Subject: Folding camera quadcopter for our own range

Hello,

We mould housings for cameras and small instruments, and our customers keep asking for something that flies. We want to sell a foldable camera quadcopter to walkers and travellers who film outdoors. We plan 30,000 a year.

Folded, it has to fit a bag compartment of 200 × 200 × 90 mm. Open, with the propellers turning, it must stay within a 500 mm square. It may weigh no more than 650 g ready to fly. It should fly for 25 minutes on one battery; reckon with an average draw of 90 W, which covers wind and filming. For gusts we want a total thrust of at least twice the weight.

The camera shoots 4K video. It must look anywhere from level to straight down, and the horizon must stay level while the aircraft tilts by up to 30°. It needs protection in the bag. Pictures go onto a microSD card that the user can reach without tools.

The battery is changed by hand in the field. It must suit our 11.4 V charger, travel in hand luggage and pass UN 38.3.

Our obstacle sensor, 15 g, plugs in on top. Its plug has four contacts in a row at 2 mm pitch and takes 5 V. Without the sensor, the opening must be closed.

People will use it in dry weather from 0 to 40 °C and take off from firm, flat ground.

Our tools take parts up to 200 mm long. We have no machine shop, so metal parts come in finished. Final assembly is one line of twelve people on a single shift.

Please send us your proposal.

Kind regards

---

## What the numbers ask for

- **Energy:** 90 W for 25 min is 37.5 Wh.
- **Thrust:** 650 g weighs 6.4 N, so the four rotors must give 12.8 N. I design for 4.2 N each, 16.8 N in all.
- **Arm:** 4.2 N at 114 mm bends the hinge with 0.48 N m. A hard landing at five times the 598 g weight, all on one leg, gives 29 N.
- **Labour:** 30,000 a year is 125 a day over 240 days. Twelve people at 7.5 h have 43 min for each aircraft.

## Getting large propellers into a small bag

| Choice | Taken | Alternative | Why it loses |
|---|---|---|---|
| Airframe | folding arms, 198 mm propellers | fixed arms in the 200 mm square, 100 mm propellers | at 650 g the ideal hover power is 58 W against 29 W |
| Folded arms | rear pair below front pair | side by side at one height | the folded arms would cross; to lie beside a 25 mm pod, an arm's axis must be 18 mm from the pod's |
| Holding an arm open | sprung cam against a stop | friction joint | it has no fixed position; 1° is 2 mm at the rotor |
| Arm | moulded tube with its motor pod | carbon tube with bonded ends | eight bonds per aircraft within 43 min |
| Steady picture | three motorised axes | two, without yaw | at 3,840 pixels over about 80°, a 0.5° twitch moves the picture 24 pixels |

The rotors stand 325 mm apart on the diagonal. On each side, 10 mm remain between the front and rear discs.

## Two storeys of arms

The front arms pivot with their undersides at 47.6 mm and fold 114° rearward. The rear arms pivot at 17.8 mm and fold 120° forward, passing under the front ones. They drop 14.2 mm toward their pods, which puts the folded rear hubs' tops at 38.8 mm, under the nose's deck at 43 mm. Without the drop they would stand at 53 mm and hit the nose. The rear arms fold first, out of the way of the front legs.

Open, the aircraft stands on two front legs and two feet under the belly.

The beam is 11.5 × 10.4 mm with walls of about 1.2 mm. It is moulded open below, so the leads can be laid in, and a welded cover then makes a tube of it. Its section modulus is about 120 mm³. Beside the root, the hard landing gives 29 × 109 / 120 = 26 MPa, against about 100 MPa for moist glass-filled nylon.

## A hinge that presses the arm home

Each hinge is a greased steel cartridge: barrel, spring, sliding cam, fixed seat and pin. The notches lie at least 4° past both stops, so the cam still pushes when the arm has arrived. The spring gives about 34 N there, and the cam rises 0.9 mm in 16° (0.279 rad). That makes 34 × 0.9 / 0.279 = 0.11 N m before friction, twice the motor's peak reaction of 0.055 N m. Near the top of the ramp the spring gives 51 N and 0.16 N m; with friction I reckon with 0.2 N m by hand.

Full thrust loads the barrel's two guides, 9 mm apart, with 0.48 N m / 9 mm = 53 N. The hard landing gives 29 N × 121 mm = 3.5 N m, or about 390 N, which needs a drop test. The pin's head therefore stands in the top shell, and the pin isn't a cantilever.

## Rotors

| Axis | Needs | Has |
|---|---|---|
| Rotor, hover | 1.53 N at the rear, about 0.02 N m | 0.04 N m rated |
| Rotor, full thrust | 4.2 N, about 0.054 N m at 8,500 rpm | 0.055 N m peak |
| Gimbal pitch | 20 g, 5 mm off axis: 1.0 mN m | 3 mN m rated |
| Gimbal roll | 30 g, 5 mm off axis: 1.5 mN m | 3 mN m rated |
| Gimbal yaw, tilted 30° | 40 g, 5 mm off axis: 1.0 mN m | 3 mN m rated |

The full-thrust torque assumes that 65 % of the shaft power becomes ideal thrust power. Each bought outrunner has two 3 × 7 × 3 mm bearings and drives its propeller directly.

The blades hinge on 2.5 mm steel pins, held below and above the blade. A blade of about 2 g with its centre 50 mm out pulls 0.002 × 0.05 × 890² = 79 N. That is 8 MPa of shear in the pin, 6 MPa of tension in the plastic eye and 13 MPa on its bore.

## A camera hung under the nose

The gimbal turns 25° each way in yaw, 35° each way in roll, and from 35° up to 120° down in pitch. Looking straight down with the nose tilted 30° up takes 90 + 30 = 120°. A square camera would meet the fork at 111°, so its lower front edge is bevelled. It hangs on four silicone dampers of 0.3 N/mm. With 30 to 40 g on them the mount bounces at 28 to 32 Hz, below the rotors' 82 to 86 Hz in hover. A smoked guard slides over the gimbal for carrying and comes off before flight.

## Battery, heat and leads

With a fifth kept in reserve, the flight needs cells of 37.5 / 0.8 / 11.4 = 4.12 Ah; 3,300 mAh would last only 20 min. Three 4,130 mAh cells give 11.4 V and 47.1 Wh. They are 108 mm long, and the pack stands about 30 mm out of the tail. That puts the centre of gravity about 5 mm behind the middle of the rotors, so the rear pair carries 52 % of the weight, and in level flight the four give at most 8.4 / 0.52 = 16 N. Full thrust draws about 4 × 6.8 = 27 A, 28 A with the electronics; the 30 A connector's heating is to be tested. The pack slides out of the tail after a press on its latch. Its case is closed and welded, in flame-retardant plastic.

The video board gives off 2.5 W into a finned sink of 31.5 × 50 mm, over vent slots. With 3,900 mm² and 20 W/m²K in moving air it runs about 32 K over ambient.

Three motor leads and two light leads run inside each arm, with an aerial cable in the front ones. A rubber grommet grips them, and a slack loop takes up the folding. The rear leads run in a duct beside the battery tunnel.

## Pieces, materials and processes

| Pieces | Material | Process | What it asks of the shape |
|---|---|---|---|
| Hull, top shell, belly cover, hatch, battery tunnel | ABS | injection moulding | thin even walls, draft; slides for the guard's slots and rails |
| Legs, camera halves, ear caps | ABS | injection moulding | hollow, open on one side |
| Arms, covers, hubs, blades, gimbal plate, yaw arm, fork | PA6-GF30 | injection moulding | arms open below; blades in two hands |
| Nose strip, guard, lenses | PC | injection moulding | simple draw |
| Battery case and lid | PC-ABS V0 | injection moulding | 0.3 mm ridge to melt in the weld |
| Hinge barrel, cam, seat | 16MnCr5 | metal injection moulding | bought finished |
| Hinge pin; spring | C10C; spring steel | cold heading; coiling | headed, knurled stub |
| Grommet | TPE | injection moulding | one slit |
| Heat sink | aluminium 6063-T6 | extrusion, sawn | constant section |
| Light and flight boards | FR4 | etched and placed | none |

Motors, gimbal motors, cells, camera, receiver, radio, dampers and screws are bought, and the other metal parts come in finished.

## Order of assembly and service

Arms, hinges, propellers, gimbal, lid, belly and battery are built on the bench. Into the hull go the battery socket, tunnel and flight board, then the gimbal, then the arms, each with one M2 screw and five soldered leads. The top shell closes with six screws, the belly with four. There are 74 screws; at 8 s each they take 10 min.

Two screws free a propeller. A damaged lead means a new arm, because its cover is welded.

## Check against the brief

The changes required below are not yet in the model: its front arms, for one, have no latches.

- **Folded size:** met, 175 × 167 × 78 mm of 200 × 200 × 90 mm, with the rear blades splayed.
- **Open size:** met, 451 × 406 mm in the 500 mm square.
- **Mass:** met as drawn, 598 g of 650 g; 613 g with the sensor. Whether the changes below stay within the 37 g left is still to be weighed.
- **25 minutes at 90 W:** met by calculation for a new, warm pack; 47.1 × 0.8 / 90 gives 25.1 min with a fifth in reserve. A cold or aged one is to be tested.
- **Thrust:** 2.7 times the weight with the sensor, 2 asked, by calculation; the motor's margin at full thrust is nearly nil. To be tested.
- **Camera, level to straight down:** met, 90° asked and 120° there.
- **4K video:** the camera gives it; that the video board records it must be confirmed with its maker.
- **Horizon at 30° tilt:** met looking ahead, with 35° in roll and upward pitch. Straight down with the nose up takes all of the 120°; its tolerances have still to be worked out.
- **Camera in the bag:** guard fitted; protection to be tested.
- **Card, sensor plug, closed opening:** met; a 12 mm slot in the right flank for the 11 mm card, four contacts at 2 mm pitch with 5 V, and a hatch.
- **11.4 V charger:** 3 × 3.8 V fits; I must still ask you for its plug and whether it charges to 4.35 V a cell.
- **Battery by hand:** met; the latch frees it once its barb is pressed 0.7 mm down. **Hand luggage and UN 38.3:** 47.1 Wh is under the 100 Wh limit, so allowed once UN 38.3 is passed; that is to be tested.
- **Firm, flat ground:** met standing; the rear pods clear it by 3.6 mm.
- **0 to 40 °C:** to be tested. Standing without airflow, the video board may overheat and has to throttle.
- **Parts under 200 mm:** met; the hull is 144 mm long.
- **43 min of labour:** to be tested.

**Weak spots, all still open:**

- A rear blade's tip passes the shell at 2.2 mm and the battery's end at 3.4 mm. Whether play and tolerances leave a gap has to be worked out; if not, the rear arms must grow.
- Hinge clearances allow (0.05 + 0.05) / 9 × 114 = 1.3 mm of play at a front rotor. Thrust takes it up; the effect on control is to be tested.
- A front leg that catches with about 2 N rearward folds its arm, so landings must be vertical. In wind they won't always be, and the aircraft then tips with its propellers turning, which could cut people. Before release each front arm needs a latch that locks it open; its room in the crowded shoulder and its strength in a skidding landing have to be worked out.
- With a view about 80° wide, the front propellers' tips reach the picture's upper corners even in hover, and come further in when the nose dips. A narrower lens or a camera further forward must keep them out.
- The level camera hangs only 11.5 mm above the ground, and less when it turns. Longer legs and feet must lift it; the bag leaves 12 mm.

design.py (build123d, millimetres) builds the pieces and their assembly, and ends with product, the parts list, where each made piece names the folder of its shop programs. Its other words: bodies: what moves as one, the first standing still; joins: how the copies of a body hold; joints: a tree, each at 0 in the pose drawn; stops: copies that meet at the end of a range; followers: pushed along until they touch; springs: their two ends; cables: drawn only; order: each copy with the way it comes from, and how far; show: about six seconds of the product at work; limbs: a latch, tab or flap that bends as part of its piece; yearly: how many are made in a year; spec: the ratings, loads, sizes and flows of such a product; drives: what moves each axis; tools: tool points with their payload; balances: it walks, flies, swims or balances. Part 1 of 3:

FILE: design.py
"""Folding camera quadcopter. z up, the nose toward -y, the aircraft's left side toward +x."""

import functools
import math
from bisect import bisect

from build123d import *


# ---- Moulding and fasteners
WALL, SHELL_WALL = 1.2, 1.4
DRAFT = math.tan(math.radians(0.8))
SCREW_D, SCREW_L, LONG_SCREW_L = 1.7, 5, 6  # thread-forming screws
PILOT_D, PILOT_DEPTH, CLEAR_D, HEAD_ROOM_D = 1.3, 4.8, 1.9, 3.7
BOSS_D, TUBE_D = 3.9, 5.8
M2_CLEAR_D, M16_CLEAR_D = 2.2, 1.8

# ---- Fuselage: heights, then stations
BELLY_Z, LOW_SEAM, FLOOR_Z, CHEEK_SEAM, JOWL_Z, DECK_Z, SEAM, BEVEL_Z, LEDGE_Z = 8.5, 13.2, 21, 28.4, 37, 43, 56, 59.3, 60.4
SIDE_X, SPINE_X, BAY_X = 23.6, 22.9, 22
FRONT_Y, STEP_Y, TAIL_Y = -40, 12.4, 56
BEVEL_SLOPE = 0.72
NOSE_PLAN = [(0, -88.9, 70), (20.2, -85.2, 14), (32.1, -73.2, 11), (37.6, -43, 160), (37, -21, 7)]  # x, y, corner radius
SCOOP = (SPINE_X, -7, 14)
LEDGE_PLAN = [(20, -24, 0), (35.2, -24, 0), (35.2, -20, 2), (30.6, -9, 20), (30.3, 11.3, 1.5), (20, 18, 0)]
KEEL_TOP = [(24.3, FRONT_Y - 0.6, 2), (28.9, -8, 0), (29.8, STEP_Y - 0.6, 0)]
ROOF_ROWS = [(-92, 60.8, 60.2, 0.1, 59.8), (-72, 63.8, 62.4, 0.5, 61), (-50, 66.2, 64.3, 1.2, 61.9), (-25, 67.8, 65.7, 1.9, 62.3),
             (-4, 68.2, 66, 2.2, 62.3), (16, 68, 65.7, 2.2, 62), (36, 66.9, 64.7, 2.2, 61), (60, 64.3, 62.3, 2.2, 59.6)]  # y, crown, crease, step, wing
CREASE_X, CREASE_W = 20.2, 2.8
CHEEK_PLAN = [(SIDE_X, 20.5, 0), (37, 32.5, 4), (37, 52.6, 4), (SIDE_X, TAIL_Y - 0.3, 0)]
CHEEK_TOP, LOW_CHEEK_TOP, CHEEK_DISH = 36.6, 15.4, 0.5
NOTCH_PLAN = [(6.9, 46.5, 2), (8.1, 60, 0)]
TAIL_LIP, MOUTH_X, MOUTH_TOP = 55.2, 19.4, 50.1
SIDE_SEAM_H, SIDE_SEAM = 2.4, [(11, 32), (2.5, 32.9), (-6, 46.2)]  # y, z of the fine line on each flank
STRIP_PROFILE = [(16.6, 53.8, 0.8), (18.3, 50.9, 1.5), (30, 50.9, 1), (30.3, 58.6, 1), (21, 58.6, 1), (19.7, 57.4, 0.8), (16.2, 57.4, 0.8), (15, 58.6, 0.8)]  # x, z
STRIP_BACK = -72.5
HATCH_X, HATCH_FRONT, HATCH_REAR, CATCH_X, CATCH_REAR, CATCH_Z, WELL_Z = 9.4, -4.1, 34.3, 4.4, 39.6, 63.8, 60.6
NAIL_SCOOP = [(CATCH_Z + SHELL_WALL, 3.6, 3, 0.3), (66.8, 5.4, 2.5, 3.4)]  # z, half width in front and behind, reach behind the catch
CARD_SLOT_Y, CARD_SLOT_W = -4.7, 12  # microSD card, 11 wide
FLANK_DENT_Y, FLANK_DENT_TOP, FLANK_DENT = (2.5, 16), 15, 0.35
GUARD_SLOT_X, GUARD_SLOT_Z = (18.1, 20.85), (22, 32)
RAIL_X, RAIL_Y, RAIL_Z = 23.4, (-54, -42.5), 35.6  # the channel under each jowl that carries the guard
DUCT_X, CABLE_WAY_X, INLET_W, INLET_H = 22.25, (4, 11), 6, 2.2
NOSE_SCREW, SHOULDER_SCREW, TAIL_SCREW = (20.2, -76.9), (27.5, -60), (26.1, 52.3)
BELLY_SCREWS = [(27.5, 29), (19.2, -35.6)]
FOOT_AT, PAD_H = (15, 46), 2

# ---- Arms: pivot, height of the root's underside, length, drop to the pod, heading when open, fold
FRONT_PIVOT, FRONT_Z, FRONT_L, FRONT_DROP, FRONT_OPEN, FRONT_FOLD = (29.8, -43.8), 47.6, 114, 2.8, -32, 114
REAR_PIVOT, REAR_Z, REAR_L, REAR_DROP, REAR_OPEN, REAR_FOLD = (30.2, 43.2), 17.8, 111, 14.2, 33, 120
SLOT_Z, REAR_SPLAY = FRONT_Z - 1.2, 28
ARM_W, ARM_H, ARM_CHAMFER, ARM_WALL, ROOT_D, ROOT_PLAY = 11.5, 10.4, 2.2, 1.3, 13.8, 0.2
POD_D, FRONT_POD_H, REAR_POD_H, POD_RECESS, POD_FLOOR = 25, 13.8, 15.8, 2.8, 1.6
COVER_W, GROMMET_X, GROMMET_T, POD_SCREW_Y, POD_SCREW_Z = 9.5, 22, 3, 8.2, 1.3
SHEAR, SHEAR_H = 0.2, 0.8  # a cover's shear joint: interference a side, and depth
LEAD_D, COAX_HEIGHT, PHASE_HEIGHTS, LAMP_HEIGHTS = 1.3, 2.65, (3.75, 5.1, 6.45), (7.55, 8.3)  # 22 AWG in PTFE; how the leads lie in an arm
LENS_H, LENS_ANGLE, BROW_TOP, LIGHT_Z, LIGHT_D, THIN_BOARD = 3, 50, 8.5, 2.4, 21.6, 0.8
LEG_TOP, LEG_FOOT = (-3, 10.5, 6), (4.4, 9.7, 3.8)  # inner x, outer x, half width
PIN_D, PIN_PLAY, PIN_HEAD_D, PIN_HEAD_H, STUB_D, PIN_END = 3, 0.05, 5.5, 2, 2.5, -1.1
BARREL_D, BARREL_BORE, BARREL_TOP, LUG_W, LUG_R, KEY_W, KEY_SLOT_H = 6.6, 5.5, 0.8, 2, 4.8, 1.5, 4.3
STUB_GRIP, BARREL_GRIP = 0.04, 0.04  # interference of the two press fits
CRUSH_RIBS, CRUSH_ANGLE, CRUSH_H = 6, 14, 0.1  # in the barrel's seat: count, degrees wide, height
SLEEVE_D, RING_H, GUSSET_X, HINGE_BOSS_D = 8.4, 2.2, 12, 11.4
CAM_D, CAM_H, CAM_LIFT = 5.3, 1.2, 0.9
LOBE_TIP, LOBE_RAMP, CAM_LEAD = 5, 16, 4  # degrees; the notches lie past both stops by CAM_LEAD or more, so the spring presses the arm against them
SEAT_W, SEAT_L, SEAT_TAPER, SEAT_FOOT, SEAT_SHIM, SEAT_H, SEAT_TURN = 5.6, 8.4, 0.35, -3.4, 0.3, 1.9, REAR_FOLD / 2
SPRING_D, SPRING_WIRE, SPRING_COILS, SPRING_FREE = 5.3, 0.9, 3, 7.6
CAM_RAISE = CAM_LIFT * CAM_LEAD / LOBE_RAMP
CAM_Z = SEAT_H + CAM_RAISE
SPRING_L = ARM_H - BARREL_TOP - CAM_Z - CAM_H

# ---- Rotors: outrunner with a 20 x 5 stator, 12 slots and 14 poles
BELL_D, BELL_BOTTOM, BELL_TOP, BELL_PLATE, SPOKE_W, POLES, SLOTS = 24.4, 3.2, 12.4, 2, 4.6, 14, 12
BASE_D, BASE_H, STATOR_D, STATOR_Z, STATOR_H, NECK_D, NECK_TOP, MOTOR_SCREW_R = 21.6, 2.6, 20, 4.2, 4.8, 8.6, 10.2, 6
SHAFT_D, BEARING_D, BEARING_RING_D, BEARING_W, CLIP_GROOVE_D, CLIP_GROOVE_W, CLIP_T = 3, 7, 4.3, 3, 2.3, 0.7, 0.6  # bearing 683, clip DIN 6799
HUB_FOOT_PLAN = [(9.6, 0, 0), (9.6, 3.4, 0), (0, 9.3, 5)]
HUB_FOOT, HUB_SLOT, HUB_H, HUB_BAR_W, HUB_SCREW_R, BLADE_PIN_R = 2, (5, 7.9), 9.8, 8, 6.1, 7.6
PIN_GRIP = 0.02  # on a pin's plain shank; its knurl stands 0.2 prouder and is not drawn
BLADE_PIN_D, BLADE_PIN_L, BLADE_ROOT_T, BLADE_ROOT_D, BLADE_PAD, BLADE_EDGE, BLADE_FOLD = 2.5, 8, 2.5, 7.8, 11.5, 0.5, 114
BLADE_ROWS = [(3, 3.3, -3.3, 0, 0, 1.5), (7, 4.9, -4, 0.3, -0.7, 1.7), (12, 6.8, -6, 0.8, -2.6, 1.8), (18, 9, -8.9, 1.3, -5, 1.9), (24, 10.9, -10, 1.5, -6.2, 1.9),
              (32, 11, -9.2, 1.3, -6, 1.8), (45, 10.9, -7.1, 0.8, -5.2, 1.6), (58, 10.7, -5.1, 0.1, -4.5, 1.4), (72, 10.5, -3, -0.9, -4.3, 1.3), (76, 9.8, -2.4, -1.5, -4.4, 1.2),
              (83, 6.6, -1.4, -2.9, -4.7, 1.1), (88, 4, -1.8, -3.7, -4.8, 1), (91.5, 2, -1.9, -4.1, -4.7, 1)]  # radius, leading and trailing y, their z, thickness

# ---- Gimbal: its pieces are built about the crossing of the roll and pitch axes
GIMBAL_Y, GIMBAL_Z, YAW_BACK = -69, 21, 9
CAMERA_X, CAMERA_Z, CAMERA_FRONT, CAMERA_BACK, LENS_X, GLASS = 11.6, 9.5, 11, 9.6, 3, (18.4, 11.6, 0.6)
CAMERA_CHIN = (-2, -10), (-12, -6.1)  # y, z of two points on the bevel under the camera's front
CAMERA_SCREW, HOLDER_W, HOLDER_FACE, SENSOR_BACK, SENSOR_ROOM = (-4, 6), 9.6, 5.5, 0.6, 0.25  # x, z of the screws; the camera module's seats
EAR_IN, EAR_OUT, EAR_R, CAP_T, BAR_FRONT, BAR_BACK = 12.3, 17.4, 6.5, 1, 11.8, 14.4
SERVO_D, SERVO_L, SERVO_BASE, SERVO_BORE, SERVO_SCREW_R, IDLER_X, IDLER_PIN_L = 11, 5.5, 2.2, 3.4, 3.6, 8, 8  # gimbal motors
IDLER_SETBACK = 0.4  # the pin, pressed flush with its boss, ends inside the bearing and clear of the camera module
YAW_RANGE, ROLL_RANGE, PITCH_RANGE, OVERTRAVEL = 25, 35, (-35, 120), 5  # lugs stop yaw and upward pitch OVERTRAVEL further on
YAW_LUG, PITCH_LUG_X, PITCH_LUG_R, PITCH_LUG_T = 6, (6.5, 9), 11.3, 1.2
CUP_D, CUP_BOTTOM, CUP_TOP = 24, 16.2, 21.2
PLATE_Z, DAMPERS, DAMPER_NECK, DAMPER_D, DAMPER_WALL = 49.5, [(16, -49), (16, -69)], 4, 8.4, 0.5
CONTROLLER_Z, CONTROLLER_SCREW_X = 54.4, 10
GUARD_Z, GUARD_STEP_Z, GUARD_TOP, GUARD_HORN, GUARD_WALL = 10.1, 13.1, 27.4, JOWL_Z, 1.2
GUARD_BARB, GUARD_BARB_BACK = 0.95, 55  # height, and degrees of the back ramp: it pulls off at about 7 N
GUARD_NOSE_X, GUARD_FRONT, GUARD_X, GUARD_EAR_Y = 13.4, -82.4, 20.9, -78

# ---- Battery and boards
CELL = (35, 108, 8)  # the stack has 2.4 mm, a tenth, of room to swell, and 1.2 mm in length
PACK_X, PACK_FRONT, PACK_SEAM, PACK_TOP, PACK_WALL, PACK_CAP_Y, PACK_NOSE = 19, -32.8, 35, 49.7, 1, 85.9, 1.5
DIRECTOR_W, DIRECTOR_H = 0.4, 0.3  # the weld's energy director
CELL_Y, CELL_Z, TAB_X = PACK_FRONT + 6.3, FLOOR_Z + PACK_WALL, 12
CELL_TABS = [(side * (-1) ** k * TAB_X, CELL_Z + (k + 0.5) * CELL[2]) for k in range(3) for side in (1, -1)]  # x, z: plus, then minus
LATCH_X, LATCH_FOOT, LATCH_ROOT, LATCH_TIP, LATCH_Z, LATCH_T, LATCH_BARB, LATCH_PLAY, LATCH_SWING = 5, 24, 33, 55.5, 55, 2, 0.7, 0.5, 6
PLUG_X, PLUG_Z = 6.5, 29
SWITCH_W, SWITCH_BACK, SWITCH_FACE, BUTTON_D, BUTTON_TOP, BUTTON_TRAVEL = 6, PACK_CAP_Y - 2.1, PACK_CAP_Y - 0.6, 4, PACK_CAP_Y + 1, 0.25
TUNNEL_X, TUNNEL_FRONT, TUNNEL_REAR, TUNNEL_Z, TUNNEL_WALL = 19.5, -33.2, 53, MOUTH_TOP, 1.1
TUNNEL_FOOT, TUNNEL_EAR = (14.2, -36.6), (24.4, -5)
FRONT_FORK, FORK_L, FORK_TOP, REAR_FORK = (18.3, -32.4), 2.2, 61, (20.9, 2.5)  # they hold the arms' leads
BOARD_X, BOARD_FRONT, BOARD_REAR, BOARD_NOTCH, BOARD_Z, BOARD_T, BOARD_SCREWS = 20, -31, 44, 29, 54, 1.2, [(16.6, -27.8), (16.6, 33.5)]
GPS_Y, GPS_Z, GPS_SCREW = -22, 60.6, (12.5, 9)
VIDEO_Y, VIDEO_Z, VIDEO_SCREW, SHIELD_X = -10, 15.6, (18, 17), (-5.5, 15.5)
SINK_L, SINK_BASE, SINK_H, SINK_FINS, FIN_PITCH, FIN_T = 50, 1.2, 3.6, 9, 3.8, 1.1
FLOW_Y, FLOW_Z, FLOW_SCREW_X = 25, 14.6, 7.5
SOCKET_Y = 20

X, Y = Plane.YZ, Plane.XZ  # a shape drawn along z then lies along +x, or along -y
SIDES = (1, -1)


# ---------------------------------------------------------------- Features

def outline(corners, z=0.0, inset=0.0):
    """A closed wire through anticlockwise corners (x, y, radius), moved in by inset."""
    points, ends = [Vector(x, y, z) for x, y, _ in corners], []
    for k, corner in enumerate(points):
        u, v = (corner - points[k - 1]).normalized(), (points[(k + 1) % len(points)] - corner).normalized()
        turn = math.atan2(u.cross(v).Z, u.dot(v))
        tip = corner + Vector(-u.Y - v.Y, u.X + v.X) * (inset / (1 + u.dot(v)))
        radius = corners[k][2] and max(corners[k][2] - inset * math.copysign(1, turn), 0.2)
        run = radius * math.tan(abs(turn) / 2)
        crown = tip + (v - u).normalized() * (radius / math.cos(turn / 2) - radius) if radius else None
        ends.append((tip - u * run, crown, tip + v * run))
    edges = []
    for k, (start, crown, end) in enumerate(ends):
        edges += [Edge.make_three_point_arc(start, crown, end)] if crown is not None else []
        edges.append(Edge.make_line(end, ends[(k + 1) % len(ends)][0]))
    return Wire(edges)


def flipped(corners):
    """The same outline on the other side of x = 0."""
    return [(-x, y, r) for x, y, r in reversed(corners)]


def both(half):
    """A whole outline from its +x half."""
    return half + flipped([c for c in half if c[0]])


def pair(*points):
    return [(side * x, y) for x, y in points for side in SIDES]


def oblong(x0, x1, y0, y1, r=0.0):
    (x0, x1), (y0, y1) = sorted((x0, x1)), sorted((y0, y1))
    return [(x0, y0, r), (x1, y0, r), (x1, y1, r), (x0, y1, r)]


def ruled(*wires):
    return Solid.make_loft(list(wires), ruled=True)


def slab(corners, *levels):
    """A ruled body through one outline at levels (z, inset)."""
    return ruled(*(outline(corners, z, inset) for z, inset in levels))


def prism(corners, z0, z1, slope=0.0, inset=0.0):
    """An extrusion from z0 that narrows toward z1 by slope."""
    return slab(corners, (z0, inset), (z1, inset + slope * abs(z1 - z0)))


def block(x0, x1, y0, y1, z0, z1, r=0.0, slope=0.0):
    return prism(oblong(x0, x1, y0, y1, r), z0, z1, slope)


def post(x, y, z0, z1, d, slope=0.0):
    """A round pin, d across at z0, that narrows toward z1 by slope."""
    at, length = Plane((x, y, z0), (1, 0, 0), (0, 0, z1 - z0)), abs(z1 - z0)
    return Solid.make_cone(d / 2, d / 2 - slope * length, length, at) if slope else Solid.make_cylinder(d / 2, length, at)


def boss(x, y, tip, root, d=BOSS_D):
    """A drafted boss, d across at its tip."""
    return post(x, y, tip, root, d, -DRAFT)


def pilot(x, y, mouth, way, depth=PILOT_DEPTH):
    return post(x, y, mouth - way * 0.1, mouth + way * depth, PILOT_D)


def sector(r0, r1, angle, z0, z1):
    """Part of a ring, angle to each side of +x."""
    face = Face(Wire.make_polygon([(r0, 0, z0), (r1, 0, z0), (r1, 0, z1), (r0, 0, z1)]))
    return Solid.revolve(face, 2 * angle, Axis.Z).rotate(Axis.Z, -angle)


def polar(r, angle, at=(0, 0)):
    return at[0] + r * math.cos(math.radians(angle)), at[1] + r * math.sin(math.radians(angle))


def twice(*solids):
    """Features of the +x side with their mirror images."""
    return [*solids, *(s.mirror(Plane.YZ) for s in solids)]


def cut(*solids):
    add(list(solids), mode=Mode.SUBTRACT)


def faired(rows, count):
    """Rows at even steps, on curves that pass through the given ones and never overshoot them."""
    rates = [[(v - u) / (b[0] - a[0]) for u, v in zip(a, b)] for a, b in zip(rows, rows[1:])]
    slopes = [rates[0], *([2 * p * q / (p + q) if p * q > 0 else 0 for p, q in zip(a, b)] for a, b in zip(rates, rates[1:])), rates[-1]]
    out = []
    for i in range(count):
        x = rows[0][0] + (rows[-1][0] - rows[0][0]) * i / (count - 1)
        k = min(bisect([r[0] for r in rows], x), len(rows) - 1) - 1
        h = rows[k + 1][0] - rows[k][0]
        t = (x - rows[k][0]) / h
        out.append([(1 + 2 * t) * (1 - t) ** 2 * a + t * (1 - t) ** 2 * h * p + t * t * (3 - 2 * t) * b + t * t * (t - 1) * h * q
                    for a, b, p, q in zip(rows[k], rows[k + 1], slopes[k], slopes[k + 1])])
    return out


# ---------------------------------------------------------------- Fuselage

@functools.cache
def roof(depth=0.0):
    """All that lies under the crowned roof, with its two creases and the sloping wings."""
    sections = []
    for y, crown, crease, step, wing in faired(ROOF_ROWS, 9):
        side = [(CREASE_X - depth * 0.2, crease - depth), (CREASE_X + CREASE_W - depth * 0.2, crease - step - depth), (39, wing - depth), (39, 20)]
        points = [Vector(x, y, z) for x, z in side] + [Vector(-x, y, z) for x, z in reversed(side)]
        sections.append(Wire([Edge.make_three_point_arc(points[-1], (0, y, crown - depth), points[0]), *map(Edge.make_line, points, points[1:])]))
    return Solid.make_loft(sections)


def step_plane(gap=0.0):
    """All that lies behind the step at which the hull's flared sides end."""
    return X * prism([(STEP_Y + gap, LOW_SEAM, 0), (130, LOW_SEAM, 0), (130, 2 * SEAM - LOW_SEAM, 0), (2 * KEEL_TOP[2][1] - STEP_Y + gap, 2 * SEAM - LOW_SEAM, 0)], -90, 90)


def behind_tail(depth=0.0):
    return block(-40, 40, TAIL_Y - depth - 0.3, 90, 70, 20, slope=DRAFT)


@functools.cache
def canopy(depth=0.0):
    """The top shell's outer body, or the body that lies depth inside it."""
    plan = both([*NOSE_PLAN, SCOOP, (SPINE_X, 75, 0)])
    flare, knee = (BEVEL_Z - 22) * DRAFT, BEVEL_Z - depth * 0.3
    body = slab(plan, (22, depth - flare), (knee, depth), (knee + 10, depth + 10 * BEVEL_SLOPE)) & roof(depth)
    return body - behind_tail(depth)


def upper_cheek(depth=0.0):
    plan = [(SPINE_X - 3, CHEEK_PLAN[0][1] - 2.4, 0), *CHEEK_PLAN[1:3], (SPINE_X - 3, TAIL_Y + 0.6, 0)]
    return slab(plan, (CHEEK_SEAM - depth, depth), (CHEEK_TOP - 3.4 - depth * 0.3, depth + 0.1), (CHEEK_TOP - depth, depth * 0.55 + 2.4))


def arm_frame(pivot, heading):
    return Pos(*pivot) * Rot(0, 0, heading)


def front_slot(z0, z1):
    """The room that a front arm sweeps; its ends are the stops."""
    half, fold = ARM_W / 2, FRONT_OPEN + FRONT_FOLD
    ahead, behind = polar(half, FRONT_OPEN - 90, FRONT_PIVOT), polar(half, fold + 90, FRONT_PIVOT)
    corners = [ahead, polar(22, FRONT_OPEN, ahead), (48, 20), polar(62, fold, behind), behind]
    return prism([(x, y, 0) for x, y in corners], z0, z1, -DRAFT)


def strip_window(play=0.0):
    return Y * prism(both(STRIP_PROFILE), -STRIP_BACK - play, 95, inset=-play)


def hatch_well(grow, z0, z1):
    return prism(oblong(-HATCH_X, HATCH_X, HATCH_FRONT, HATCH_REAR, 2), z0, z1, -DRAFT, -grow)


def catch_opening():
    return prism(oblong(-CATCH_X - 0.8, CATCH_X + 0.8, HATCH_REAR - 1.6, CATCH_REAR + 0.05, 0.8), WELL_Z - SHELL_WALL - 1, 70, -DRAFT)


def nail_scoop(depth=0.0):
    """The bevel behind the hatch's catch."""
    return ruled(*(outline(both([(front, CATCH_REAR - 0.8, 0), (rear, CATCH_REAR + reach, 0)]), z - depth, -depth * 0.6) for z, front, rear, reach in NAIL_SCOOP))


def tail_notch(grow=0.0, down=0.0):
    return prism(both(NOTCH_PLAN), TAIL_LIP - down, 70, -DRAFT, -grow)


@functools.cache
def make_top_shell():
    inside = canopy(WALL / 2)
    with BuildPart() as shell:
        add(canopy())
        cut(block(-45, 45, -95, 30, 10, SEAM) - step_plane(0.1), block(-45, 45, 0, 70, 10, CHEEK_SEAM))
        add(twice(prism(LEDGE_PLAN, SEAM, LEDGE_Z, DRAFT) - block(0, 45, KEEL_TOP[2][1], 30, 50, SEAM + 2.2), upper_cheek() - behind_tail()))
        cut(canopy(SHELL_WALL))
        cut(*twice(upper_cheek(SHELL_WALL) & block(SIDE_X - 0.2, 45, 10, 70, CHEEK_SEAM - 2, 40, slope=DRAFT)))
        cut(*twice(prism([(SPINE_X + 0.3, -3.6, 0), (27.2, -9.2, 0), (28.85, 2, 0), (28.85, 10.4, 0.5), (SPINE_X + 0.3, 10.4, 0)], SEAM - 1, LEDGE_Z - SHELL_WALL, DRAFT)))
        cut(*twice(block(SPINE_X - 2, SPINE_X + 0.6, -3, 10, SEAM - 1, LEDGE_Z - SHELL_WALL - 0.1, slope=DRAFT)))  # way of the rear arms' leads
        # Mouth of the battery bay, thumb notch, hatch well and the opening for its catch
        cut(block(-MOUTH_X, MOUTH_X, 50, 70, CHEEK_SEAM - 1, MOUTH_TOP, slope=DRAFT))
        add([w & inside for w in (prism(both(NOTCH_PLAN), TAIL_LIP, 70, -DRAFT, -SHELL_WALL), hatch_well(SHELL_WALL + 0.15, WELL_Z - SHELL_WALL, 70))])
        add(nail_scoop(SHELL_WALL) & inside)
        cut(tail_notch(down=6), hatch_well(0.15, WELL_Z, 70), catch_opening(), nail_scoop())
        cut(block(-CATCH_X - 0.2, CATCH_X + 0.2, HATCH_FRONT - 0.15, HATCH_FRONT + 2, WELL_Z - 2, WELL_Z + 0.1), block(-5.1, 5.1, SOCKET_Y - 1.6, SOCKET_Y + 1.6, WELL_Z - 2, WELL_Z + 0.1))
        cut(*twice(front_slot(FRONT_Z + ARM_H + ROOT_PLAY, SEAM - 1), post(*FRONT_PIVOT, FRONT_Z + ARM_H + ROOT_PLAY, SEAM - 1, ROOT_D + 0.6)), strip_window(0.1))
        # Bosses that nip the hinge pins' heads, and for the shell screws and the receiver
        front_top = FRONT_Z + ARM_H + ROOT_PLAY
        gps = pair((GPS_SCREW[0], GPS_Y - GPS_SCREW[1]), (GPS_SCREW[0], GPS_Y + GPS_SCREW[1]))
        bosses = [boss(x, y, SEAM, 68) for x, y in pair(NOSE_SCREW, SHOULDER_SCREW)] + [boss(x, y, GPS_Z, 69) for x, y in gps]
        add([b & inside for b in bosses + [boss(x, y, front_top, 68, PIN_HEAD_D + 2.5) for x, y in pair(FRONT_PIVOT)]])
        add(twice(boss(*REAR_PIVOT, CHEEK_SEAM, CHEEK_TOP - 0.6, PIN_HEAD_D + 2.5), boss(*TAIL_SCREW, CHEEK_SEAM, CHEEK_TOP - 0.6) & upper_cheek(WALL / 2)))
        add(twice(block(SPINE_X, 38, REAR_PIVOT[1] - 0.7, REAR_PIVOT[1] + 0.7, CHEEK_SEAM, CHEEK_TOP - 0.6, slope=-DRAFT) & upper_cheek(WALL / 2)))
        cut(*(pilot(x, y, SEAM, 1) for x, y in pair(NOSE_SCREW, SHOULDER_SCREW)), *(pilot(x, y, GPS_Z, 1) for x, y in gps), *(pilot(x, y, CHEEK_SEAM, 1) for x, y in pair(TAIL_SCREW)))
        for pivot, z, end in ((FRONT_PIVOT, front_top, front_top + PIN_HEAD_H + 0.6), (REAR_PIVOT, CHEEK_SEAM, CHEEK_TOP - SHELL_WALL - 0.2)):
            cut(*twice(post(*pivot, z - 0.1, end, PIN_HEAD_D + 0.01, DRAFT * 0.7), post(*pivot, z - 0.1, z + 0.3, PIN_HEAD_D + 0.8, 1)))
    return shell.part


@functools.cache
def keel(depth=0.0, z0=LOW_SEAM, z1=SEAM):
    """The hull ahead of the step: narrow at the belly, flared toward the ledges."""
    foot = [(SIDE_X, FRONT_Y, 2), (SIDE_X, -8, 0), (SIDE_X, STEP_Y - depth * 0.85, 0)]
    at = lambda z: [tuple(a + (b - a) * (z - LOW_SEAM) / (SEAM - LOW_SEAM) for a, b in zip(p, q)) for p, q in zip(foot, KEEL_TOP)]
    return ruled(*(outline(both(at(z)), z, depth) for z in (z0, z1)))


def tray_plan(back, side):
    """The nose's outline, drawn back and in."""
    share = [(0, 1), (0.2, 1), (0.8, 0.45), (1, 0), (1, -0.1)]
    return both([(x - side * a, y + back * b, r) for (x, y, r), (a, b) in zip(NOSE_PLAN, share)] + [(21 - side * 0.3, -5 - side * 1.5, 0)])


TRAY_LEVELS = [(DECK_Z, 9.5, 3.6), (46, 4.7, 0.9), (FRONT_Z - SEAT_SHIM, 4, 0.4), (SEAM, 0, 0)]  # z, back, in


@functools.cache
def tray(depth=0.0):
    """The hull under the nose and shoulders."""
    lifts = [(1, 0.55), (0.6, 0.9), (0.2, 1.05), (0.1, 1.05)]
    return ruled(*(outline(tray_plan(back, side), z + depth * up, depth * across) for (z, back, side), (up, across) in zip(TRAY_LEVELS, lifts)))


def jowl(depth=0.0):
    """The swelling under a front hinge."""
    low = [(BAY_X + 0.1, -55, 0), (26, -54, 0), (27.2, -43, 0), (26.8, -30, 0), (24.5, -24, 0), (BAY_X + 0.1, -24, 0)]
    high = [(BAY_X, -70, 0), (28.4, -68, 0), (33.2, -43, 0), (32.9, -24, 0), (24.5, -15, 0), (BAY_X, -15, 0)]
    return ruled(outline(low, JOWL_Z + depth, depth * 0.9), outline(high, DECK_Z + depth * 1.1, depth * 0.9))


def jowl_opening():
    """Joins the hollow of a swelling to the battery bay."""
    return block(20, 24.2, FRONT_Y + WALL - 0.3, -26, JOWL_Z + WALL, DECK_Z + 2, slope=-DRAFT)


def seat_foot(z=0.0):
    """The tapered foot of a cam seat, under an arm's root at z. It enters its pocket up to 5 degrees askew, and its screw draws it round and tight."""
    return slab(oblong(-SEAT_W / 2, SEAT_W / 2, -SEAT_L / 2, SEAT_L / 2, 1.6), (z + SEAT_FOOT, SEAT_TAPER), (z - SEAT_SHIM - 0.5, 0), (z - SEAT_SHIM / 2, 0))


def front_stop():
    """A wall along the open arm's side, braced against the shoulder's screw tube."""
    side, frame = -ARM_W / 2, arm_frame(FRONT_PIVOT, FRONT_OPEN)
    wall = frame * prism([(6, side + 0.1, 0), (6, side - 7, 0), (7.1, side - 7, 0), (7.1, side - 1.2, 0), (14, side - 1.2, 0), (14, side + 0.1, 0)], SEAM, DECK_Z, -DRAFT * 0.7)
    return wall - front_slot(SLOT_Z, SEAM + 1)


def rear_stop():
    """A buttress between the open arm's side and the tail's screw tube; its tongue bears on the inside of the upper cheek."""
    front, foot = REAR_PIVOT[1] + 5, LOW_CHEEK_TOP - CHEEK_DISH - 0.1
    cheek = [(SIDE_X - 1, front, 0), (CHEEK_PLAN[2][0], front, 0), CHEEK_PLAN[2], (SIDE_X - 1, TAIL_Y - 0.1, 0)]
    buttress = prism(cheek, foot, CHEEK_SEAM, DRAFT, 0.1) & arm_frame(REAR_PIVOT, REAR_OPEN) * block(-10, 7.7, ARM_W / 2 - 0.02, 20, foot, CHEEK_SEAM, slope=DRAFT)
    tongue = Pos(REAR_PIVOT[0], 52) * Rot(0, 0, -13) * block(-1.3, 1.3, -0.6, 0.6, CHEEK_SEAM - 0.1, CHEEK_SEAM + 1.8, slope=0.05)
    return buttress + tongue


def guard_slots(front=FRONT_Y - 2):
    return twice(Y * block(*GUARD_SLOT_X, *GUARD_SLOT_Z, -FRONT_Y - 2.2, -front))


def rail_channel(front=RAIL_Y[0] - 2, play=0.0):
    return Y * prism(oblong(GUARD_X - 0.5, RAIL_X, RAIL_Z, JOWL_Z), -RAIL_Y[1] + 6 * play, -front, -DRAFT * 0.7, play)


def flank_dent(grow=0.0):
    """A shallow dent behind the card slot."""
    return X * prism(oblong(*FLANK_DENT_Y, BELLY_Z, FLANK_DENT_TOP, 1.5), FLANK_DENT - SIDE_X + grow, -SIDE_X - 2, inset=-grow)


def side_seam():
    """A fine step in the flared flank."""
    (x0, y0, _), (x1, y1, _) = KEEL_TOP[1:]
    sections = []
    for y, z in SIDE_SEAM:
        foot = z - SIDE_SEAM_H
        x = SIDE_X + (x0 + (x1 - x0) * (y - y0) / (y1 - y0) - SIDE_X) * (foot - LOW_SEAM) / (SEAM - LOW_SEAM)
        sections.append(Wire.make_polygon([(x - 0.02, y, foot - 0.4), (x + 2, y, foot - 0.4), (x + 2, y, z), (x + 0.01, y, z)]))
    return ruled(*sections)


def belly_room(depth, z1):
    return block(-SIDE_X + depth, SIDE_X - depth, FRONT_Y + depth, TAIL_Y - depth, LOW_SEAM - 1, z1, 1, DRAFT)


@functools.cache
def make_hull():
    shelf, rear_shelf, deck = FRONT_Z - SEAT_SHIM, REAR_Z - SEAT_SHIM, DECK_Z + WALL
    inside = keel(WALL / 2, FLOOR_Z - WALL / 2).fuse(tray(WALL / 2), *twice(jowl(WALL / 2)))
    with BuildPart() as hull:
        add([keel(), tray(), *twice(jowl())])
        add(block(-SIDE_X, SIDE_X, STEP_Y - 1, TAIL_Y, LOW_SEAM, CHEEK_SEAM, slope=DRAFT))
        add(twice(prism([(SIDE_X - 1, CHEEK_PLAN[0][1] - 0.9, 0), *CHEEK_PLAN[1:3], (SIDE_X - 1, TAIL_Y, 0)], LOW_SEAM, LOW_CHEEK_TOP, DRAFT)))
        cut(*twice(prism([(SIDE_X - WALL, CHEEK_PLAN[0][1] - 1.1, 0), *CHEEK_PLAN[1:3], (SIDE_X - WALL, TAIL_Y, 0)], LOW_CHEEK_TOP - CHEEK_DISH, LOW_CHEEK_TOP + 0.1, -0.5, WALL + 0.4)))
        add(twice(block(BAY_X + 0.15, RAIL_X + WALL, RAIL_Y[0], RAIL_Y[1] + WALL, JOWL_Z + 0.2, RAIL_Z - WALL, slope=DRAFT)))
        add(block(-16.7, 16.7, -78.9, -74.3, DECK_Z + 1.8, DECK_Z - 2, 1.8, 0.2))  # lip over the camera
        cut(keel(WALL, FLOOR_Z, SEAM + 1), tray(WALL), *twice(jowl(WALL), jowl_opening()), belly_room(WALL, FLOOR_Z - WALL))
        cut(block(-DUCT_X, DUCT_X, 0, 70, FLOOR_Z, SEAM + 1, slope=-DRAFT))
        cut(*twice(front_slot(SLOT_Z, SEAM + 1), post(*FRONT_PIVOT, SLOT_Z, SEAM + 1, ROOT_D + 0.6, -DRAFT)), strip_window(0.1), *twice(side_seam()), flank_dent())
        # Stops of the arms, hinge seats and screw tubes
        back_wall = arm_frame(FRONT_PIVOT, FRONT_OPEN + FRONT_FOLD) * block(8, 37, ARM_W / 2 + 0.1, ARM_W / 2 + 1.1, SEAM, 30, slope=-DRAFT * 0.7)
        upright = [back_wall, front_stop(), boss(*FRONT_PIVOT, shelf, 30, HINGE_BOSS_D), boss(*SHOULDER_SCREW, SEAM, 30, TUBE_D), boss(*NOSE_SCREW, SEAM - THIN_BOARD, 30, TUBE_D), boss(*TUNNEL_EAR, TUNNEL_Z, 20)]
        add(twice(*(s for u in upright for s in (u & inside).solids())))
        add(twice(boss(*FRONT_PIVOT, shelf, SLOT_Z - 0.1, HINGE_BOSS_D + 0.02), boss(*REAR_PIVOT, rear_shelf, LOW_SEAM, HINGE_BOSS_D), boss(*TAIL_SCREW, CHEEK_SEAM, LOW_SEAM, TUBE_D - 0.3)))
        add(twice(rear_stop()))
        cut(*twice(post(*FRONT_PIVOT, DECK_Z, 30, HINGE_BOSS_D - 2.2, -DRAFT), post(*REAR_PIVOT, rear_shelf, CHEEK_SEAM + 1, ROOT_D + 0.5, -DRAFT)))
        for pivot, heading, z in ((FRONT_PIVOT, FRONT_OPEN + SEAT_TURN, FRONT_Z), (REAR_PIVOT, REAR_OPEN - SEAT_TURN, REAR_Z)):
            cut(*twice(arm_frame(pivot, heading) * seat_foot(z), post(*pivot, z - 1, z + SEAT_FOOT - 2, M2_CLEAR_D)))
        for at, seat in ((SHOULDER_SCREW, SEAM - WALL), (NOSE_SCREW, SEAM - THIN_BOARD - 1), (TAIL_SCREW, CHEEK_SEAM - WALL)):
            cut(*twice(post(*at, seat, seat - 22, HEAD_ROOM_D - 0.2, -DRAFT * 0.7), post(*at, seat - 0.1, seat + 2, CLEAR_D)))
        # Openings: rear arm wires, gimbal, dampers, guard, memory card
        cut(*twice(block(20, SIDE_X + 0.1, REAR_PIVOT[1] - 7, REAR_PIVOT[1] + 4.5, FLOOR_Z, CHEEK_SEAM + 1, slope=-DRAFT)))
        cut(post(0, GIMBAL_Y + YAW_BACK, DECK_Z - 0.1, deck + 0.1, CUP_D + 3), *(post(x, y, DECK_Z - 0.1, deck + 0.1, DAMPER_NECK) for x, y in pair(*DAMPERS)), *guard_slots(), *twice(rail_channel()))
        cut(block(-26, -22, CARD_SLOT_Y - CARD_SLOT_W / 2, CARD_SLOT_Y + CARD_SLOT_W / 2, LOW_SEAM - 1, VIDEO_Z - 0.1))
        cut(*(block(-12, 12, y, y + 3, FLOOR_Z - 2, FLOOR_Z + 0.1, 1) for y in range(14, 48, 7)), *twice(block(*CABLE_WAY_X, FRONT_Y + 1.5, FRONT_Y + 5.7, FLOOR_Z - 2, FLOOR_Z + 0.1, 1)))
        cut(*(block(x - INLET_W / 2, x + INLET_W / 2, FRONT_Y - 1, FRONT_Y + 2, LOW_SEAM - 1, LOW_SEAM + INLET_H, slope=DRAFT) for x in (-2 * FIN_PITCH, 0, 2 * FIN_PITCH)))
        # Battery guides with their lead-in, which also hold the tunnel's ends; socket rests; bosses for tunnel, video module and belly cover
        outer, end = TUNNEL_X + TUNNEL_WALL + 0.2, TUNNEL_REAR + 0.2
        guide = [(outer, end - 4, 0), (SIDE_X - 0.8, end - 4, 0), (SIDE_X - 0.8, TAIL_Y - 0.4, 0), (MOUTH_X + PACK_NOSE, TAIL_Y - 0.4, 0), (MOUTH_X, end + 0.6, 0), (MOUTH_X, end, 0), (outer, end, 0)]
        add(twice(prism(guide, CHEEK_SEAM - 0.5, FLOOR_Z - 0.1, -DRAFT), block(2.2, 3.3, FRONT_Y + 0.6, TUNNEL_FRONT - 1.5, PLUG_Z, FLOOR_Z - 0.1, slope=-DRAFT)))
        video = pair((VIDEO_SCREW[0], VIDEO_Y - VIDEO_SCREW[1]), (VIDEO_SCREW[0], VIDEO_Y + VIDEO_SCREW[1]))
        add([boss(x, y, VIDEO_Z + 1, FLOOR_Z - 0.6) for x, y in video])
        add([block(x - BOSS_D / 2, x + BOSS_D / 2, FRONT_Y + 0.3, y + BOSS_D / 2, VIDEO_Z + 1, FLOOR_Z - 0.6, 0.6, -DRAFT) for x, y in pair(TUNNEL_FOOT)])
        add(twice(boss(*BELLY_SCREWS[0], BELLY_Z + 2.6, LOW_SEAM + 0.1), boss(*BELLY_SCREWS[1], BELLY_Z + 2.6, FLOOR_Z - 0.6)))
        cut(*(pilot(x, y, VIDEO_Z + 1, 1) for x, y in video + pair(TUNNEL_FOOT)), *twice(pilot(*TUNNEL_EAR, TUNNEL_Z, -1)))
        cut(*twice(pilot(*BELLY_SCREWS[0], BELLY_Z + 2.6, 1), pilot(*BELLY_SCREWS[1], BELLY_Z + 2.6, 1)))
    return hull.part


def belly_body(depth=0.0):
    plan = both([(SIDE_X, FRONT_Y, 2), *CHEEK_PLAN[:3], (SIDE_X - 1, TAIL_Y, 3)])
    return slab(plan, (BELLY_Z + depth, 1.5 + depth * 0.6), (BELLY_Z + 1.8 + depth * 0.4, 0.2 + depth), (LOW_SEAM + depth, depth))


def foot_stub(depth=0.0):
    return post(*FOOT_AT, PAD_H + depth, BELLY_Z + 0.3 + depth, 8.4 - 2 * depth, -0.12)


@functools.cache
def make_belly_cover():
    """Underside: vent slots between the heat sink's fins, a window for the flow camera and two feet."""
    with BuildPart() as cover:
        add([belly_body(), *twice(foot_stub())])
        cut(belly_body(WALL), *twice(foot_stub(WALL)))
        add([boss(x, y, BELLY_Z + 2.6, BELLY_Z + 0.6, TUBE_D) for x, y in pair(*BELLY_SCREWS)] + [boss(x, y, FLOW_Z, BELLY_Z + 0.6) for x, y in pair((FLOW_SCREW_X, FLOW_Y))])
        for x, y in pair(*BELLY_SCREWS):
            cut(post(x, y, BELLY_Z - 1, BELLY_Z + 1.4, HEAD_ROOM_D), post(x, y, BELLY_Z, LOW_SEAM, CLEAR_D))
        cut(*twice(pilot(FLOW_SCREW_X, FLOW_Y, FLOW_Z, -1)), post(0, FLOW_Y, BELLY_Z - 1, BELLY_Z + 2, 7.4))
        with BuildSketch(Plane.XY.offset(BELLY_Z - 1)):
            with Locations((0, VIDEO_Y - 11.5), (0, VIDEO_Y + 11.5)), GridLocations(FIN_PITCH, 0, SINK_FINS - 1, 1):
                SlotOverall(20, 2.2, rotation=90)
        extrude(amount=3, mode=Mode.SUBTRACT)
    return cover.part


def strip_skin(depth):
    (z0, back, side), top = TRAY_LEVELS[2], BEVEL_Z + 1
    return ruled(outline(tray_plan(back, side), z0, depth), outline(tray_plan(0, 0), SEAM, depth), outline(tray_plan(0, 0), top, depth))


@functools.cache
def make_nose_strip():
    with BuildPart() as strip:
        add(strip_skin(-0.1))
        cut(strip_skin(WALL + 0.2), *twice(prism([(34, -78.2, 0), (34, -68, 0), (23.8, -68, 0)], DECK_Z, BEVEL_Z)))
        add(strip_window(), mode=Mode.INTERSECT)
    return strip.part


@functools.cache
def make_hatch():
    """A plate flush with the roof, with a hook in front and a U-shaped spring behind, whose barb catches under the roof's edge."""
    under = WELL_Z - SHELL_WALL - 0.05
    hook = [(-0.12, under, 0), (-0.6, under, 0), (-0.6, under - 0.4, 0), (0.3, under - 1.8, 0), (1, under - 1.8, 0), (1.25, 70, 0), (0.02, 70, 0)]
    catch = [(HATCH_REAR - 1.3, 70, 0), (HATCH_REAR - 1.1, under - 2.6, 1), (CATCH_REAR - 0.2, under - 2.6, 1), (CATCH_REAR - 0.05, CATCH_Z - 2.3, 0),
             (CATCH_REAR + 0.75, CATCH_Z - 0.4, 0), (CATCH_REAR + 0.75, CATCH_Z, 0), (CATCH_REAR - 0.05, CATCH_Z, 0), (CATCH_REAR - 0.15, 70, 0), (CATCH_REAR - 4.3, 68, 0),
             (CATCH_REAR - 1.3, CATCH_Z - 0.2, 0), (CATCH_REAR - 1.4, under - 1.4, 0), (HATCH_REAR + 0.1, under - 1.4, 0), (HATCH_REAR + 0.1, 70, 0)]
    with BuildPart() as hatch:
        add(prism(oblong(-HATCH_X, HATCH_X, HATCH_FRONT, HATCH_REAR, 2), WELL_Z, 70, DRAFT, -0.05))
        cut(roof(WALL))
        add(twice(block(HATCH_X - 1.4, HATCH_X - 0.4, HATCH_FRONT + 3, HATCH_REAR - 3, WELL_Z, 70, slope=-DRAFT)))
        add([X * prism(side, -9, 9) & block(-CATCH_X, CATCH_X, -10, 50, 69, 50, slope=DRAFT) for side in ([(HATCH_FRONT + y, z, r) for y, z, r in hook], catch)])
        add(roof(), mode=Mode.INTERSECT)
    return hatch.part


def guard_body(depth=0.0):
    nose = prism(oblong(-GUARD_NOSE_X, GUARD_NOSE_X, GUARD_FRONT, -28, 1.6), GUARD_HORN + depth, GUARD_Z + depth, DRAFT, depth)
    ears = prism(both([(GUARD_X - 3.4, GUARD_EAR_Y, 1), (GUARD_X, GUARD_EAR_Y + 3.4, 1), (GUARD_X, -30, 0)]), GUARD_HORN + depth, GUARD_STEP_Z + depth, DRAFT, depth)
    return nose + ears


def guard_side():
    """The guard seen from the side: low in front of the lens, with horns and tongues behind. Its rim lies on the hull's leaning wall."""
    foot, head, tip, (low, high) = FRONT_Y - 0.15, FRONT_Y - 0.35, FRONT_Y + 4, GUARD_SLOT_Z
    return [(-90, 0, 0), (foot - 0.3, 0, 0), (foot, low + 0.1, 0), (tip, low + 0.1, 0), (tip, high - 0.1, 0), (head, high - 0.1, 0), (head, GUARD_HORN, 0), (-58.5, GUARD_HORN, 0), (-60.5, GUARD_TOP, 4), (-90, GUARD_TOP, 0)]


@functools.cache
def make_guard():
    """Lips on its horns slide into the hull's rails, and two pads on its floor's edge bear on the hull."""
    edge, wall_in, run = GUARD_SLOT_X[1], FRONT_Y + 0.83, 1 / math.tan(math.radians(GUARD_BARB_BACK))
    catch = [(edge - 0.5, wall_in - 0.5 * run, 0), (edge + GUARD_BARB, wall_in + GUARD_BARB * run, 0), (edge - 0.5, wall_in + 3.3, 0)]
    with BuildPart() as guard:
        add(guard_body())
        cut(guard_body(GUARD_WALL))
        add(twice(prism(catch, GUARD_HORN, GUARD_SLOT_Z[0], DRAFT), rail_channel(RAIL_Y[0], 0.05)))
        add(X * prism(guard_side(), -30, 30), mode=Mode.INTERSECT)
        add(twice(block(GUARD_NOSE_X + 0.6, GUARD_X - 2, FRONT_Y - 1, FRONT_Y - 0.02, GUARD_STEP_Z, GUARD_STEP_Z + GUARD_WALL)))
    return guard.part


# ---------------------------------------------------------------- Arms: built about the hinge, along +x, the root's underside at z = 0

def arm_stations(length, drop):
    return [(0, 0), (ROOT_D / 2 + 0.5, 0), (length - POD_D / 2 - 1, -drop), (length - 6, -drop)]


def underside(x, length, drop):
    (_, _), (x0, _), (x1, _), _ = arm_stations(length, drop)
    return -drop * min(max((x - x0) / (x1 - x0), 0), 1)

def beam_section(depth):
    half, top = ARM_W / 2 - depth, ARM_H - depth * WALL / ARM_WALL
    chamfer, lean = ARM_CHAMFER - depth * 0.5, ARM_H * DRAFT
    return both([(half, -depth, 0), (half - lean, top - chamfer, 0), (half - lean - chamfer, top, 0)])


def beam(length, drop, depth=0.0):
    """The chamfered beam, or the room that lies depth inside it and is open below."""
    return ruled(*(Pos(x, 0, z) * (X * outline(beam_section(depth))) for x, z in arm_stations(length, drop)))


def cover_band(length, drop, z0, z1, width=COVER_W):
    """A strip that follows the beam's underside."""
    stations = [*arm_stations(length, drop)[:3], (length, -drop)]
    return Y * prism([(x, z + z0, 0) for x, z in stations] + [(x, z + z1, 0) for x, z in reversed(stations)], -width / 2, width / 2)


def pod(length, drop, top, depth=0.0):
    return post(length, 0, -drop - depth, top - drop, POD_D - 2 * depth, DRAFT)


def root_drum(depth=0.0):
    return post(0, 0, -depth, ARM_H - depth * WALL, ROOT_D - 2 * depth, DRAFT)


def root_mouth(grow=0.0):
    """The open back of the root, where the wires leave."""
    return block(-9, grow - 0.8, -9, 9, -1, ARM_H - WALL + grow, slope=DRAFT)


def motor_screws():
    return [polar(MOTOR_SCREW_R, angle) for angle in (0, 120, 240)]


def barrel_seat(z0, z1):
    """Its ribs grip the hinge's barrel lightly, so that the fit doesn't split the sleeve; the lug carries the torque."""
    bore, pitch = BARREL_D - BARREL_GRIP, 360 / CRUSH_RIBS
    return [post(0, 0, z0, z1, bore), *(sector(1, bore / 2 + CRUSH_H, (pitch - CRUSH_ANGLE) / 2, z0, z1).rotate(Axis.Z, k * pitch) for k in range(CRUSH_RIBS))]


def arm(length, drop, pod_h, lit):
    seat = pod_h - POD_RECESS - drop
    with BuildPart() as part:
        add([beam(length, drop), pod(length, drop, pod_h)])
        fillet([e for e in part.edges() if abs(math.hypot((e @ 0.5).X - length, (e @ 0.5).Y) - POD_D / 2) < 0.2 and (e @ 0.5).X < length - 10 and -drop + 1 < (e @ 0.5).Z < ARM_H - drop + 0.1], 0.9)
        add(root_drum())
        if lit:  # brow over the lens
            brow = [(-0.6, LENS_H), (1.1, LENS_H), (1, LENS_H + 2), (-0.2, BROW_TOP), (-0.6, BROW_TOP)]
            section = Face(Wire.make_polygon([(POD_D / 2 + out, 0, z) for out, z in brow]))
            add(Pos(length, 0, -drop) * Rot(0, 0, -LENS_ANGLE) * Solid.revolve(section, 2 * LENS_ANGLE, Axis.Z))
        cut(beam(length, drop, ARM_WALL), root_drum(1), root_mouth(), pod(length, drop, pod_h - POD_RECESS - POD_FLOOR, WALL))
        cut(post(length, 0, seat, pod_h - drop + 1, BASE_D + 0.4), cover_band(length, drop, -1, WALL))
        if lit:
            cut(Pos(length, 0, -drop) * sector(10, 15, LENS_ANGLE, -1, LENS_H))
        # Sleeve of the hinge's barrel with its gusset, and screw bosses
        gusset = Y * prism([(0, RING_H, 0), (ROOT_D / 2 - 1, RING_H, 0), (GUSSET_X, ARM_H - WALL - 1, 0), (GUSSET_X, ARM_H, 0), (0, ARM_H, 0)], -2, 2)
        add([boss(0, 0, RING_H, ARM_H - 0.6, SLEEVE_D), gusset & block(0, GUSSET_X + 1, -0.45, 0.45, RING_H, ARM_H, slope=-DRAFT) & beam(length, drop, ARM_WALL / 2)])
        cut(*barrel_seat(0, ARM_H + 1))
        lamp = LIGHT_Z + THIN_BOARD - drop
        add([boss(length, side * POD_SCREW_Y, lamp, seat - 0.6) for side in SIDES])
        cut(*(pilot(length, side * POD_SCREW_Y, lamp, 1) for side in SIDES))
        cut(*(post(length + x, y, seat - 2, seat + 1, M2_CLEAR_D) for x, y in motor_screws()), post(length, 0, seat - 2, seat + 1, 7.2))
        cut(block(length - 10.4, length - 6.6, -2.6, 2.6, seat - 2, seat + 1, 1))  # motor leads
    return part.part


@functools.cache
def make_front_arm():
    return arm(FRONT_L, FRONT_DROP, FRONT_POD_H, True)


@functools.cache
def make_rear_arm():
    return arm(REAR_L, REAR_DROP, REAR_POD_H, False)


def barrel_lug(play=0.0):
    return block(BARREL_BORE / 2 + 0.2, LUG_R + play, -LUG_W / 2, LUG_W / 2, 0, RING_H)


def arm_cover(length, drop, pod_d):
    """Welded into the beam's rebate once the leads lie in it, it makes a tube of it. Its ring holds the hinge's barrel by the lug, and two ribs keep the grommet in place."""
    with BuildPart() as cover:
        add([cover_band(length, drop, 0, WALL), post(0, 0, 0, RING_H, ROOT_D - 2.2)])
        add(cover_band(length, drop, 0, SHEAR_H, COVER_W + 2 * SHEAR) & block(ROOT_D / 2 - 2, length, -9, 9, -20, 5))  # these edges melt into the rebate
        ribs = [GROMMET_X + side * (GROMMET_T / 2 + 0.7) for side in SIDES]
        add([cover_band(length, drop, WALL / 2, WALL + 1, COVER_W - 2.5) & block(x - 0.5, x + 0.5, -9, 9, -20, 5) for x in ribs])
        cut(post(length, 0, -20, 5, pod_d), *barrel_seat(-1, RING_H + 1), post(0, 0, -0.1, 0.4, BARREL_D + 0.8, 1), barrel_lug(0.1))
    return cover.part


@functools.cache
def make_front_arm_cover():
    return arm_cover(FRONT_L, FRONT_DROP, POD_D + 0.2)


@functools.cache
def make_rear_arm_cover():
    return arm_cover(REAR_L, REAR_DROP, POD_D - 2 * WALL)


def make_cable_grommet():
    """Grips an arm's leads in its slit, so that folding doesn't pull on their ends. Drawn as it sits, squeezed."""
    with BuildPart() as grommet:
        add(X * prism(beam_section(ARM_WALL), -GROMMET_T / 2, GROMMET_T / 2))
        cut(block(-2, 2, -6, 6, -2, WALL), block(-2, 2, -LEAD_D / 2, LEAD_D / 2, 0, ARM_H - WALL - 0.5))
    return grommet.part


def lobes(z, *angles):
    """Pairs of opposite ridges that hang from z. Their flanks are radial, and rise at 57 degrees half way out."""
    tip, root = (math.tan(math.radians(angle)) for angle in (LOBE_TIP, LOBE_TIP + LOBE_RAMP * (1 + 0.1 / CAM_LIFT)))
    ridge = ruled(*(X * outline(both([(r * tip, z - CAM_LIFT, 0), (r * root, z + 0.1, 0)]), r) for r in (1, CAM_D / 2 + 1)))
    return [ridge.rotate(Axis.Z, angle + turn) for angle in angles for turn in (0, 180)]


def clip_groove(z):
    """Under z, in a shaft of 3: DIN 6799."""
    return sector(CLIP_GROOVE_D / 2, 2, 180, z - CLIP_GROOVE_W, z)


def make_hinge_pin():
    """Its head bears on the barrel and stands in the top shell; its knurled stub is pressed into the cam seat up to the shoulder."""
    with BuildPart() as pin:
        add([post(0, 0, PIN_END, SEAT_H, STUB_D + STUB_GRIP), post(0, 0, SEAT_H, ARM_H, PIN_D - PIN_PLAY), post(0, 0, ARM_H, ARM_H + PIN_HEAD_H, PIN_HEAD_D)])
        rims = pin.edges().filter_by(GeomType.CIRCLE).group_by(Axis.Z)
        fillet(rims[2] + rims[3], 0.2)
        chamfer(pin.edges().group_by(Axis.Z)[0], 0.3)
    return pin.part


@functools.cache
def make_hinge_barrel():
    """Turns with the arm on the pin and the cam seat, and holds spring and cam."""
    with BuildPart() as barrel:
        add(post(0, 0, 0, ARM_H, BARREL_D))
        chamfer(barrel.edges().group_by(Axis.Z)[-1], 0.3)
        add(barrel_lug())
        cut(post(0, 0, -1, ARM_H - BARREL_TOP, BARREL_BORE), post(0, 0, 0, ARM_H + 1, PIN_D), post(0, 0, ARM_H + 0.1, ARM_H - 0.2, PIN_D + 0.6, 1))
        cut(block(-KEY_W / 2, KEY_W / 2, -BARREL_D, BARREL_D, -1, KEY_SLOT_H))
    return barrel.part


@functools.cache
def make_cam_seat(bore=2):
    """The fixed half of the hinge's cam pair, tapped M2 from below. It and the cam are the same either way round."""
    with BuildPart() as seat:
        add([seat_foot(), post(0, 0, -SEAT_SHIM, SEAT_H, BARREL_BORE - PIN_PLAY)])
        cut(*lobes(SEAT_H, SEAT_TURN + CAM_LEAD, -SEAT_TURN - CAM_LEAD), post(0, 0, PIN_END - 0.1, SEAT_H + 1, STUB_D), post(0, 0, SEAT_FOOT - 1, 0, bore))
    return seat.part


@functools.cache
def make_hinge_cam():
    """The sliding half, keyed to the barrel."""
    with BuildPart() as cam:
        add(lobes(0, 0))
        add(post(0, 0, -2, 2, CAM_D), mode=Mode.INTERSECT)
        with BuildSketch():
            Circle(CAM_D / 2)
            Rectangle(KEY_W - 0.1, BARREL_D - 0.4)
        extrude(amount=CAM_H)
        cut(post(0, 0, -2, 3, PIN_D + 0.1))
    return cam.part


def ring(outer, inner, z0, z1):
    with BuildPart() as part:
        with BuildSketch(Plane.XY.offset(z0)):
            Circle(outer / 2)
            Circle(inner / 2, mode=Mode.SUBTRACT)
        extrude(amount=z1 - z0)
    return part.part


def make_hinge_spring():
    return ring(SPRING_D, SPRING_D - 2 * SPRING_WIRE, 0, SPRING_L)


# Under the pod: built about the motor's axis, the pod's rim at z = 0

LEG_L = FRONT_Z - FRONT_DROP


def leg_body(depth=0.0):
    return ruled(*(outline(oblong(x0, x1, -half, half, r), z, depth) for (x0, x1, half), z, r in ((LEG_TOP, -WALL + 0.2 + depth, 2.6), (LEG_FOOT, -LEG_L + depth, 1.8))))


def screw_cups(root):
    """They press the light board against the pod's bosses, and sink the screws' heads."""
    add([boss(0, side * POD_SCREW_Y, LIGHT_Z, root, TUBE_D - 0.3) for side in SIDES])
    for side in SIDES:
        cut(post(0, side * POD_SCREW_Y, POD_SCREW_Z, -2, HEAD_ROOM_D - 0.2), post(0, side * POD_SCREW_Y, 0, 3, CLEAR_D))


@functools.cache
def make_leg():
    with BuildPart() as leg:
        add([post(0, 0, 0, -WALL, POD_D, 0.3), leg_body()])
        add([sector(9.9, POD_D / 2 - WALL - 0.15, 18, 0, 1.2).rotate(Axis.Z, side * 135) for side in SIDES])  # spigot
        cut(leg_body(WALL))
        screw_cups(0)
    return leg.part


@functools.cache
def make_front_lens():
    with BuildPart() as lens:
        add(sector(POD_D / 2 - WALL, POD_D / 2 + 0.8, LENS_ANGLE - 0.5, 0, LENS_H))
        add(sector(5.5, POD_D / 2, 30, 0, 1.2))  # light guide under the lamp
    return lens.part


@functools.cache
def make_rear_lens():
    """Shuts the rear pod from below."""
    with BuildPart() as lens:
        add(post(0, 0, 0, WALL, POD_D - 2 * WALL - 0.3))
        screw_cups(WALL / 2)
    return lens.part


LIGHT_FLAT = -7


def make_light_board():
    """Mounted face down."""
    with BuildPart() as board:
        with BuildSketch():
            Circle(LIGHT_D / 2)
            split(bisect_by=Plane.YZ.offset(LIGHT_FLAT))
            with GridLocations(0, 2 * POD_SCREW_Y, 1, 2):
                Circle(CLEAR_D / 2, mode=Mode.SUBTRACT)
        extrude(amount=THIN_BOARD)
    return board.part


def make_antenna():
    """Printed dipole strip in a front leg."""
    with BuildPart() as strip:
        add(block(-0.6, 0, -1.9, 1.9, -28, 0))
    return strip.part


# ---------------------------------------------------------------- Rotors: the motor's foot at z = 0

def make_motor_base():
    with BuildPart() as base:
        add([post(0, 0, 0, BASE_H, BASE_D), post(0, 0, 0, NECK_TOP, NECK_D)])
        cut(post(0, 0, 0, BEARING_W, BEARING_D), post(0, 0, NECK_TOP, NECK_TOP - BEARING_W, BEARING_D), post(0, 0, 0, NECK_TOP, BEARING_D - 1.2))
        cut(*(post(x, y, 0, BASE_H, 2) for x, y in motor_screws()), block(-12, -6.6, -2.6, 2.6, -1, BASE_H + 1, 1))
    return base.part
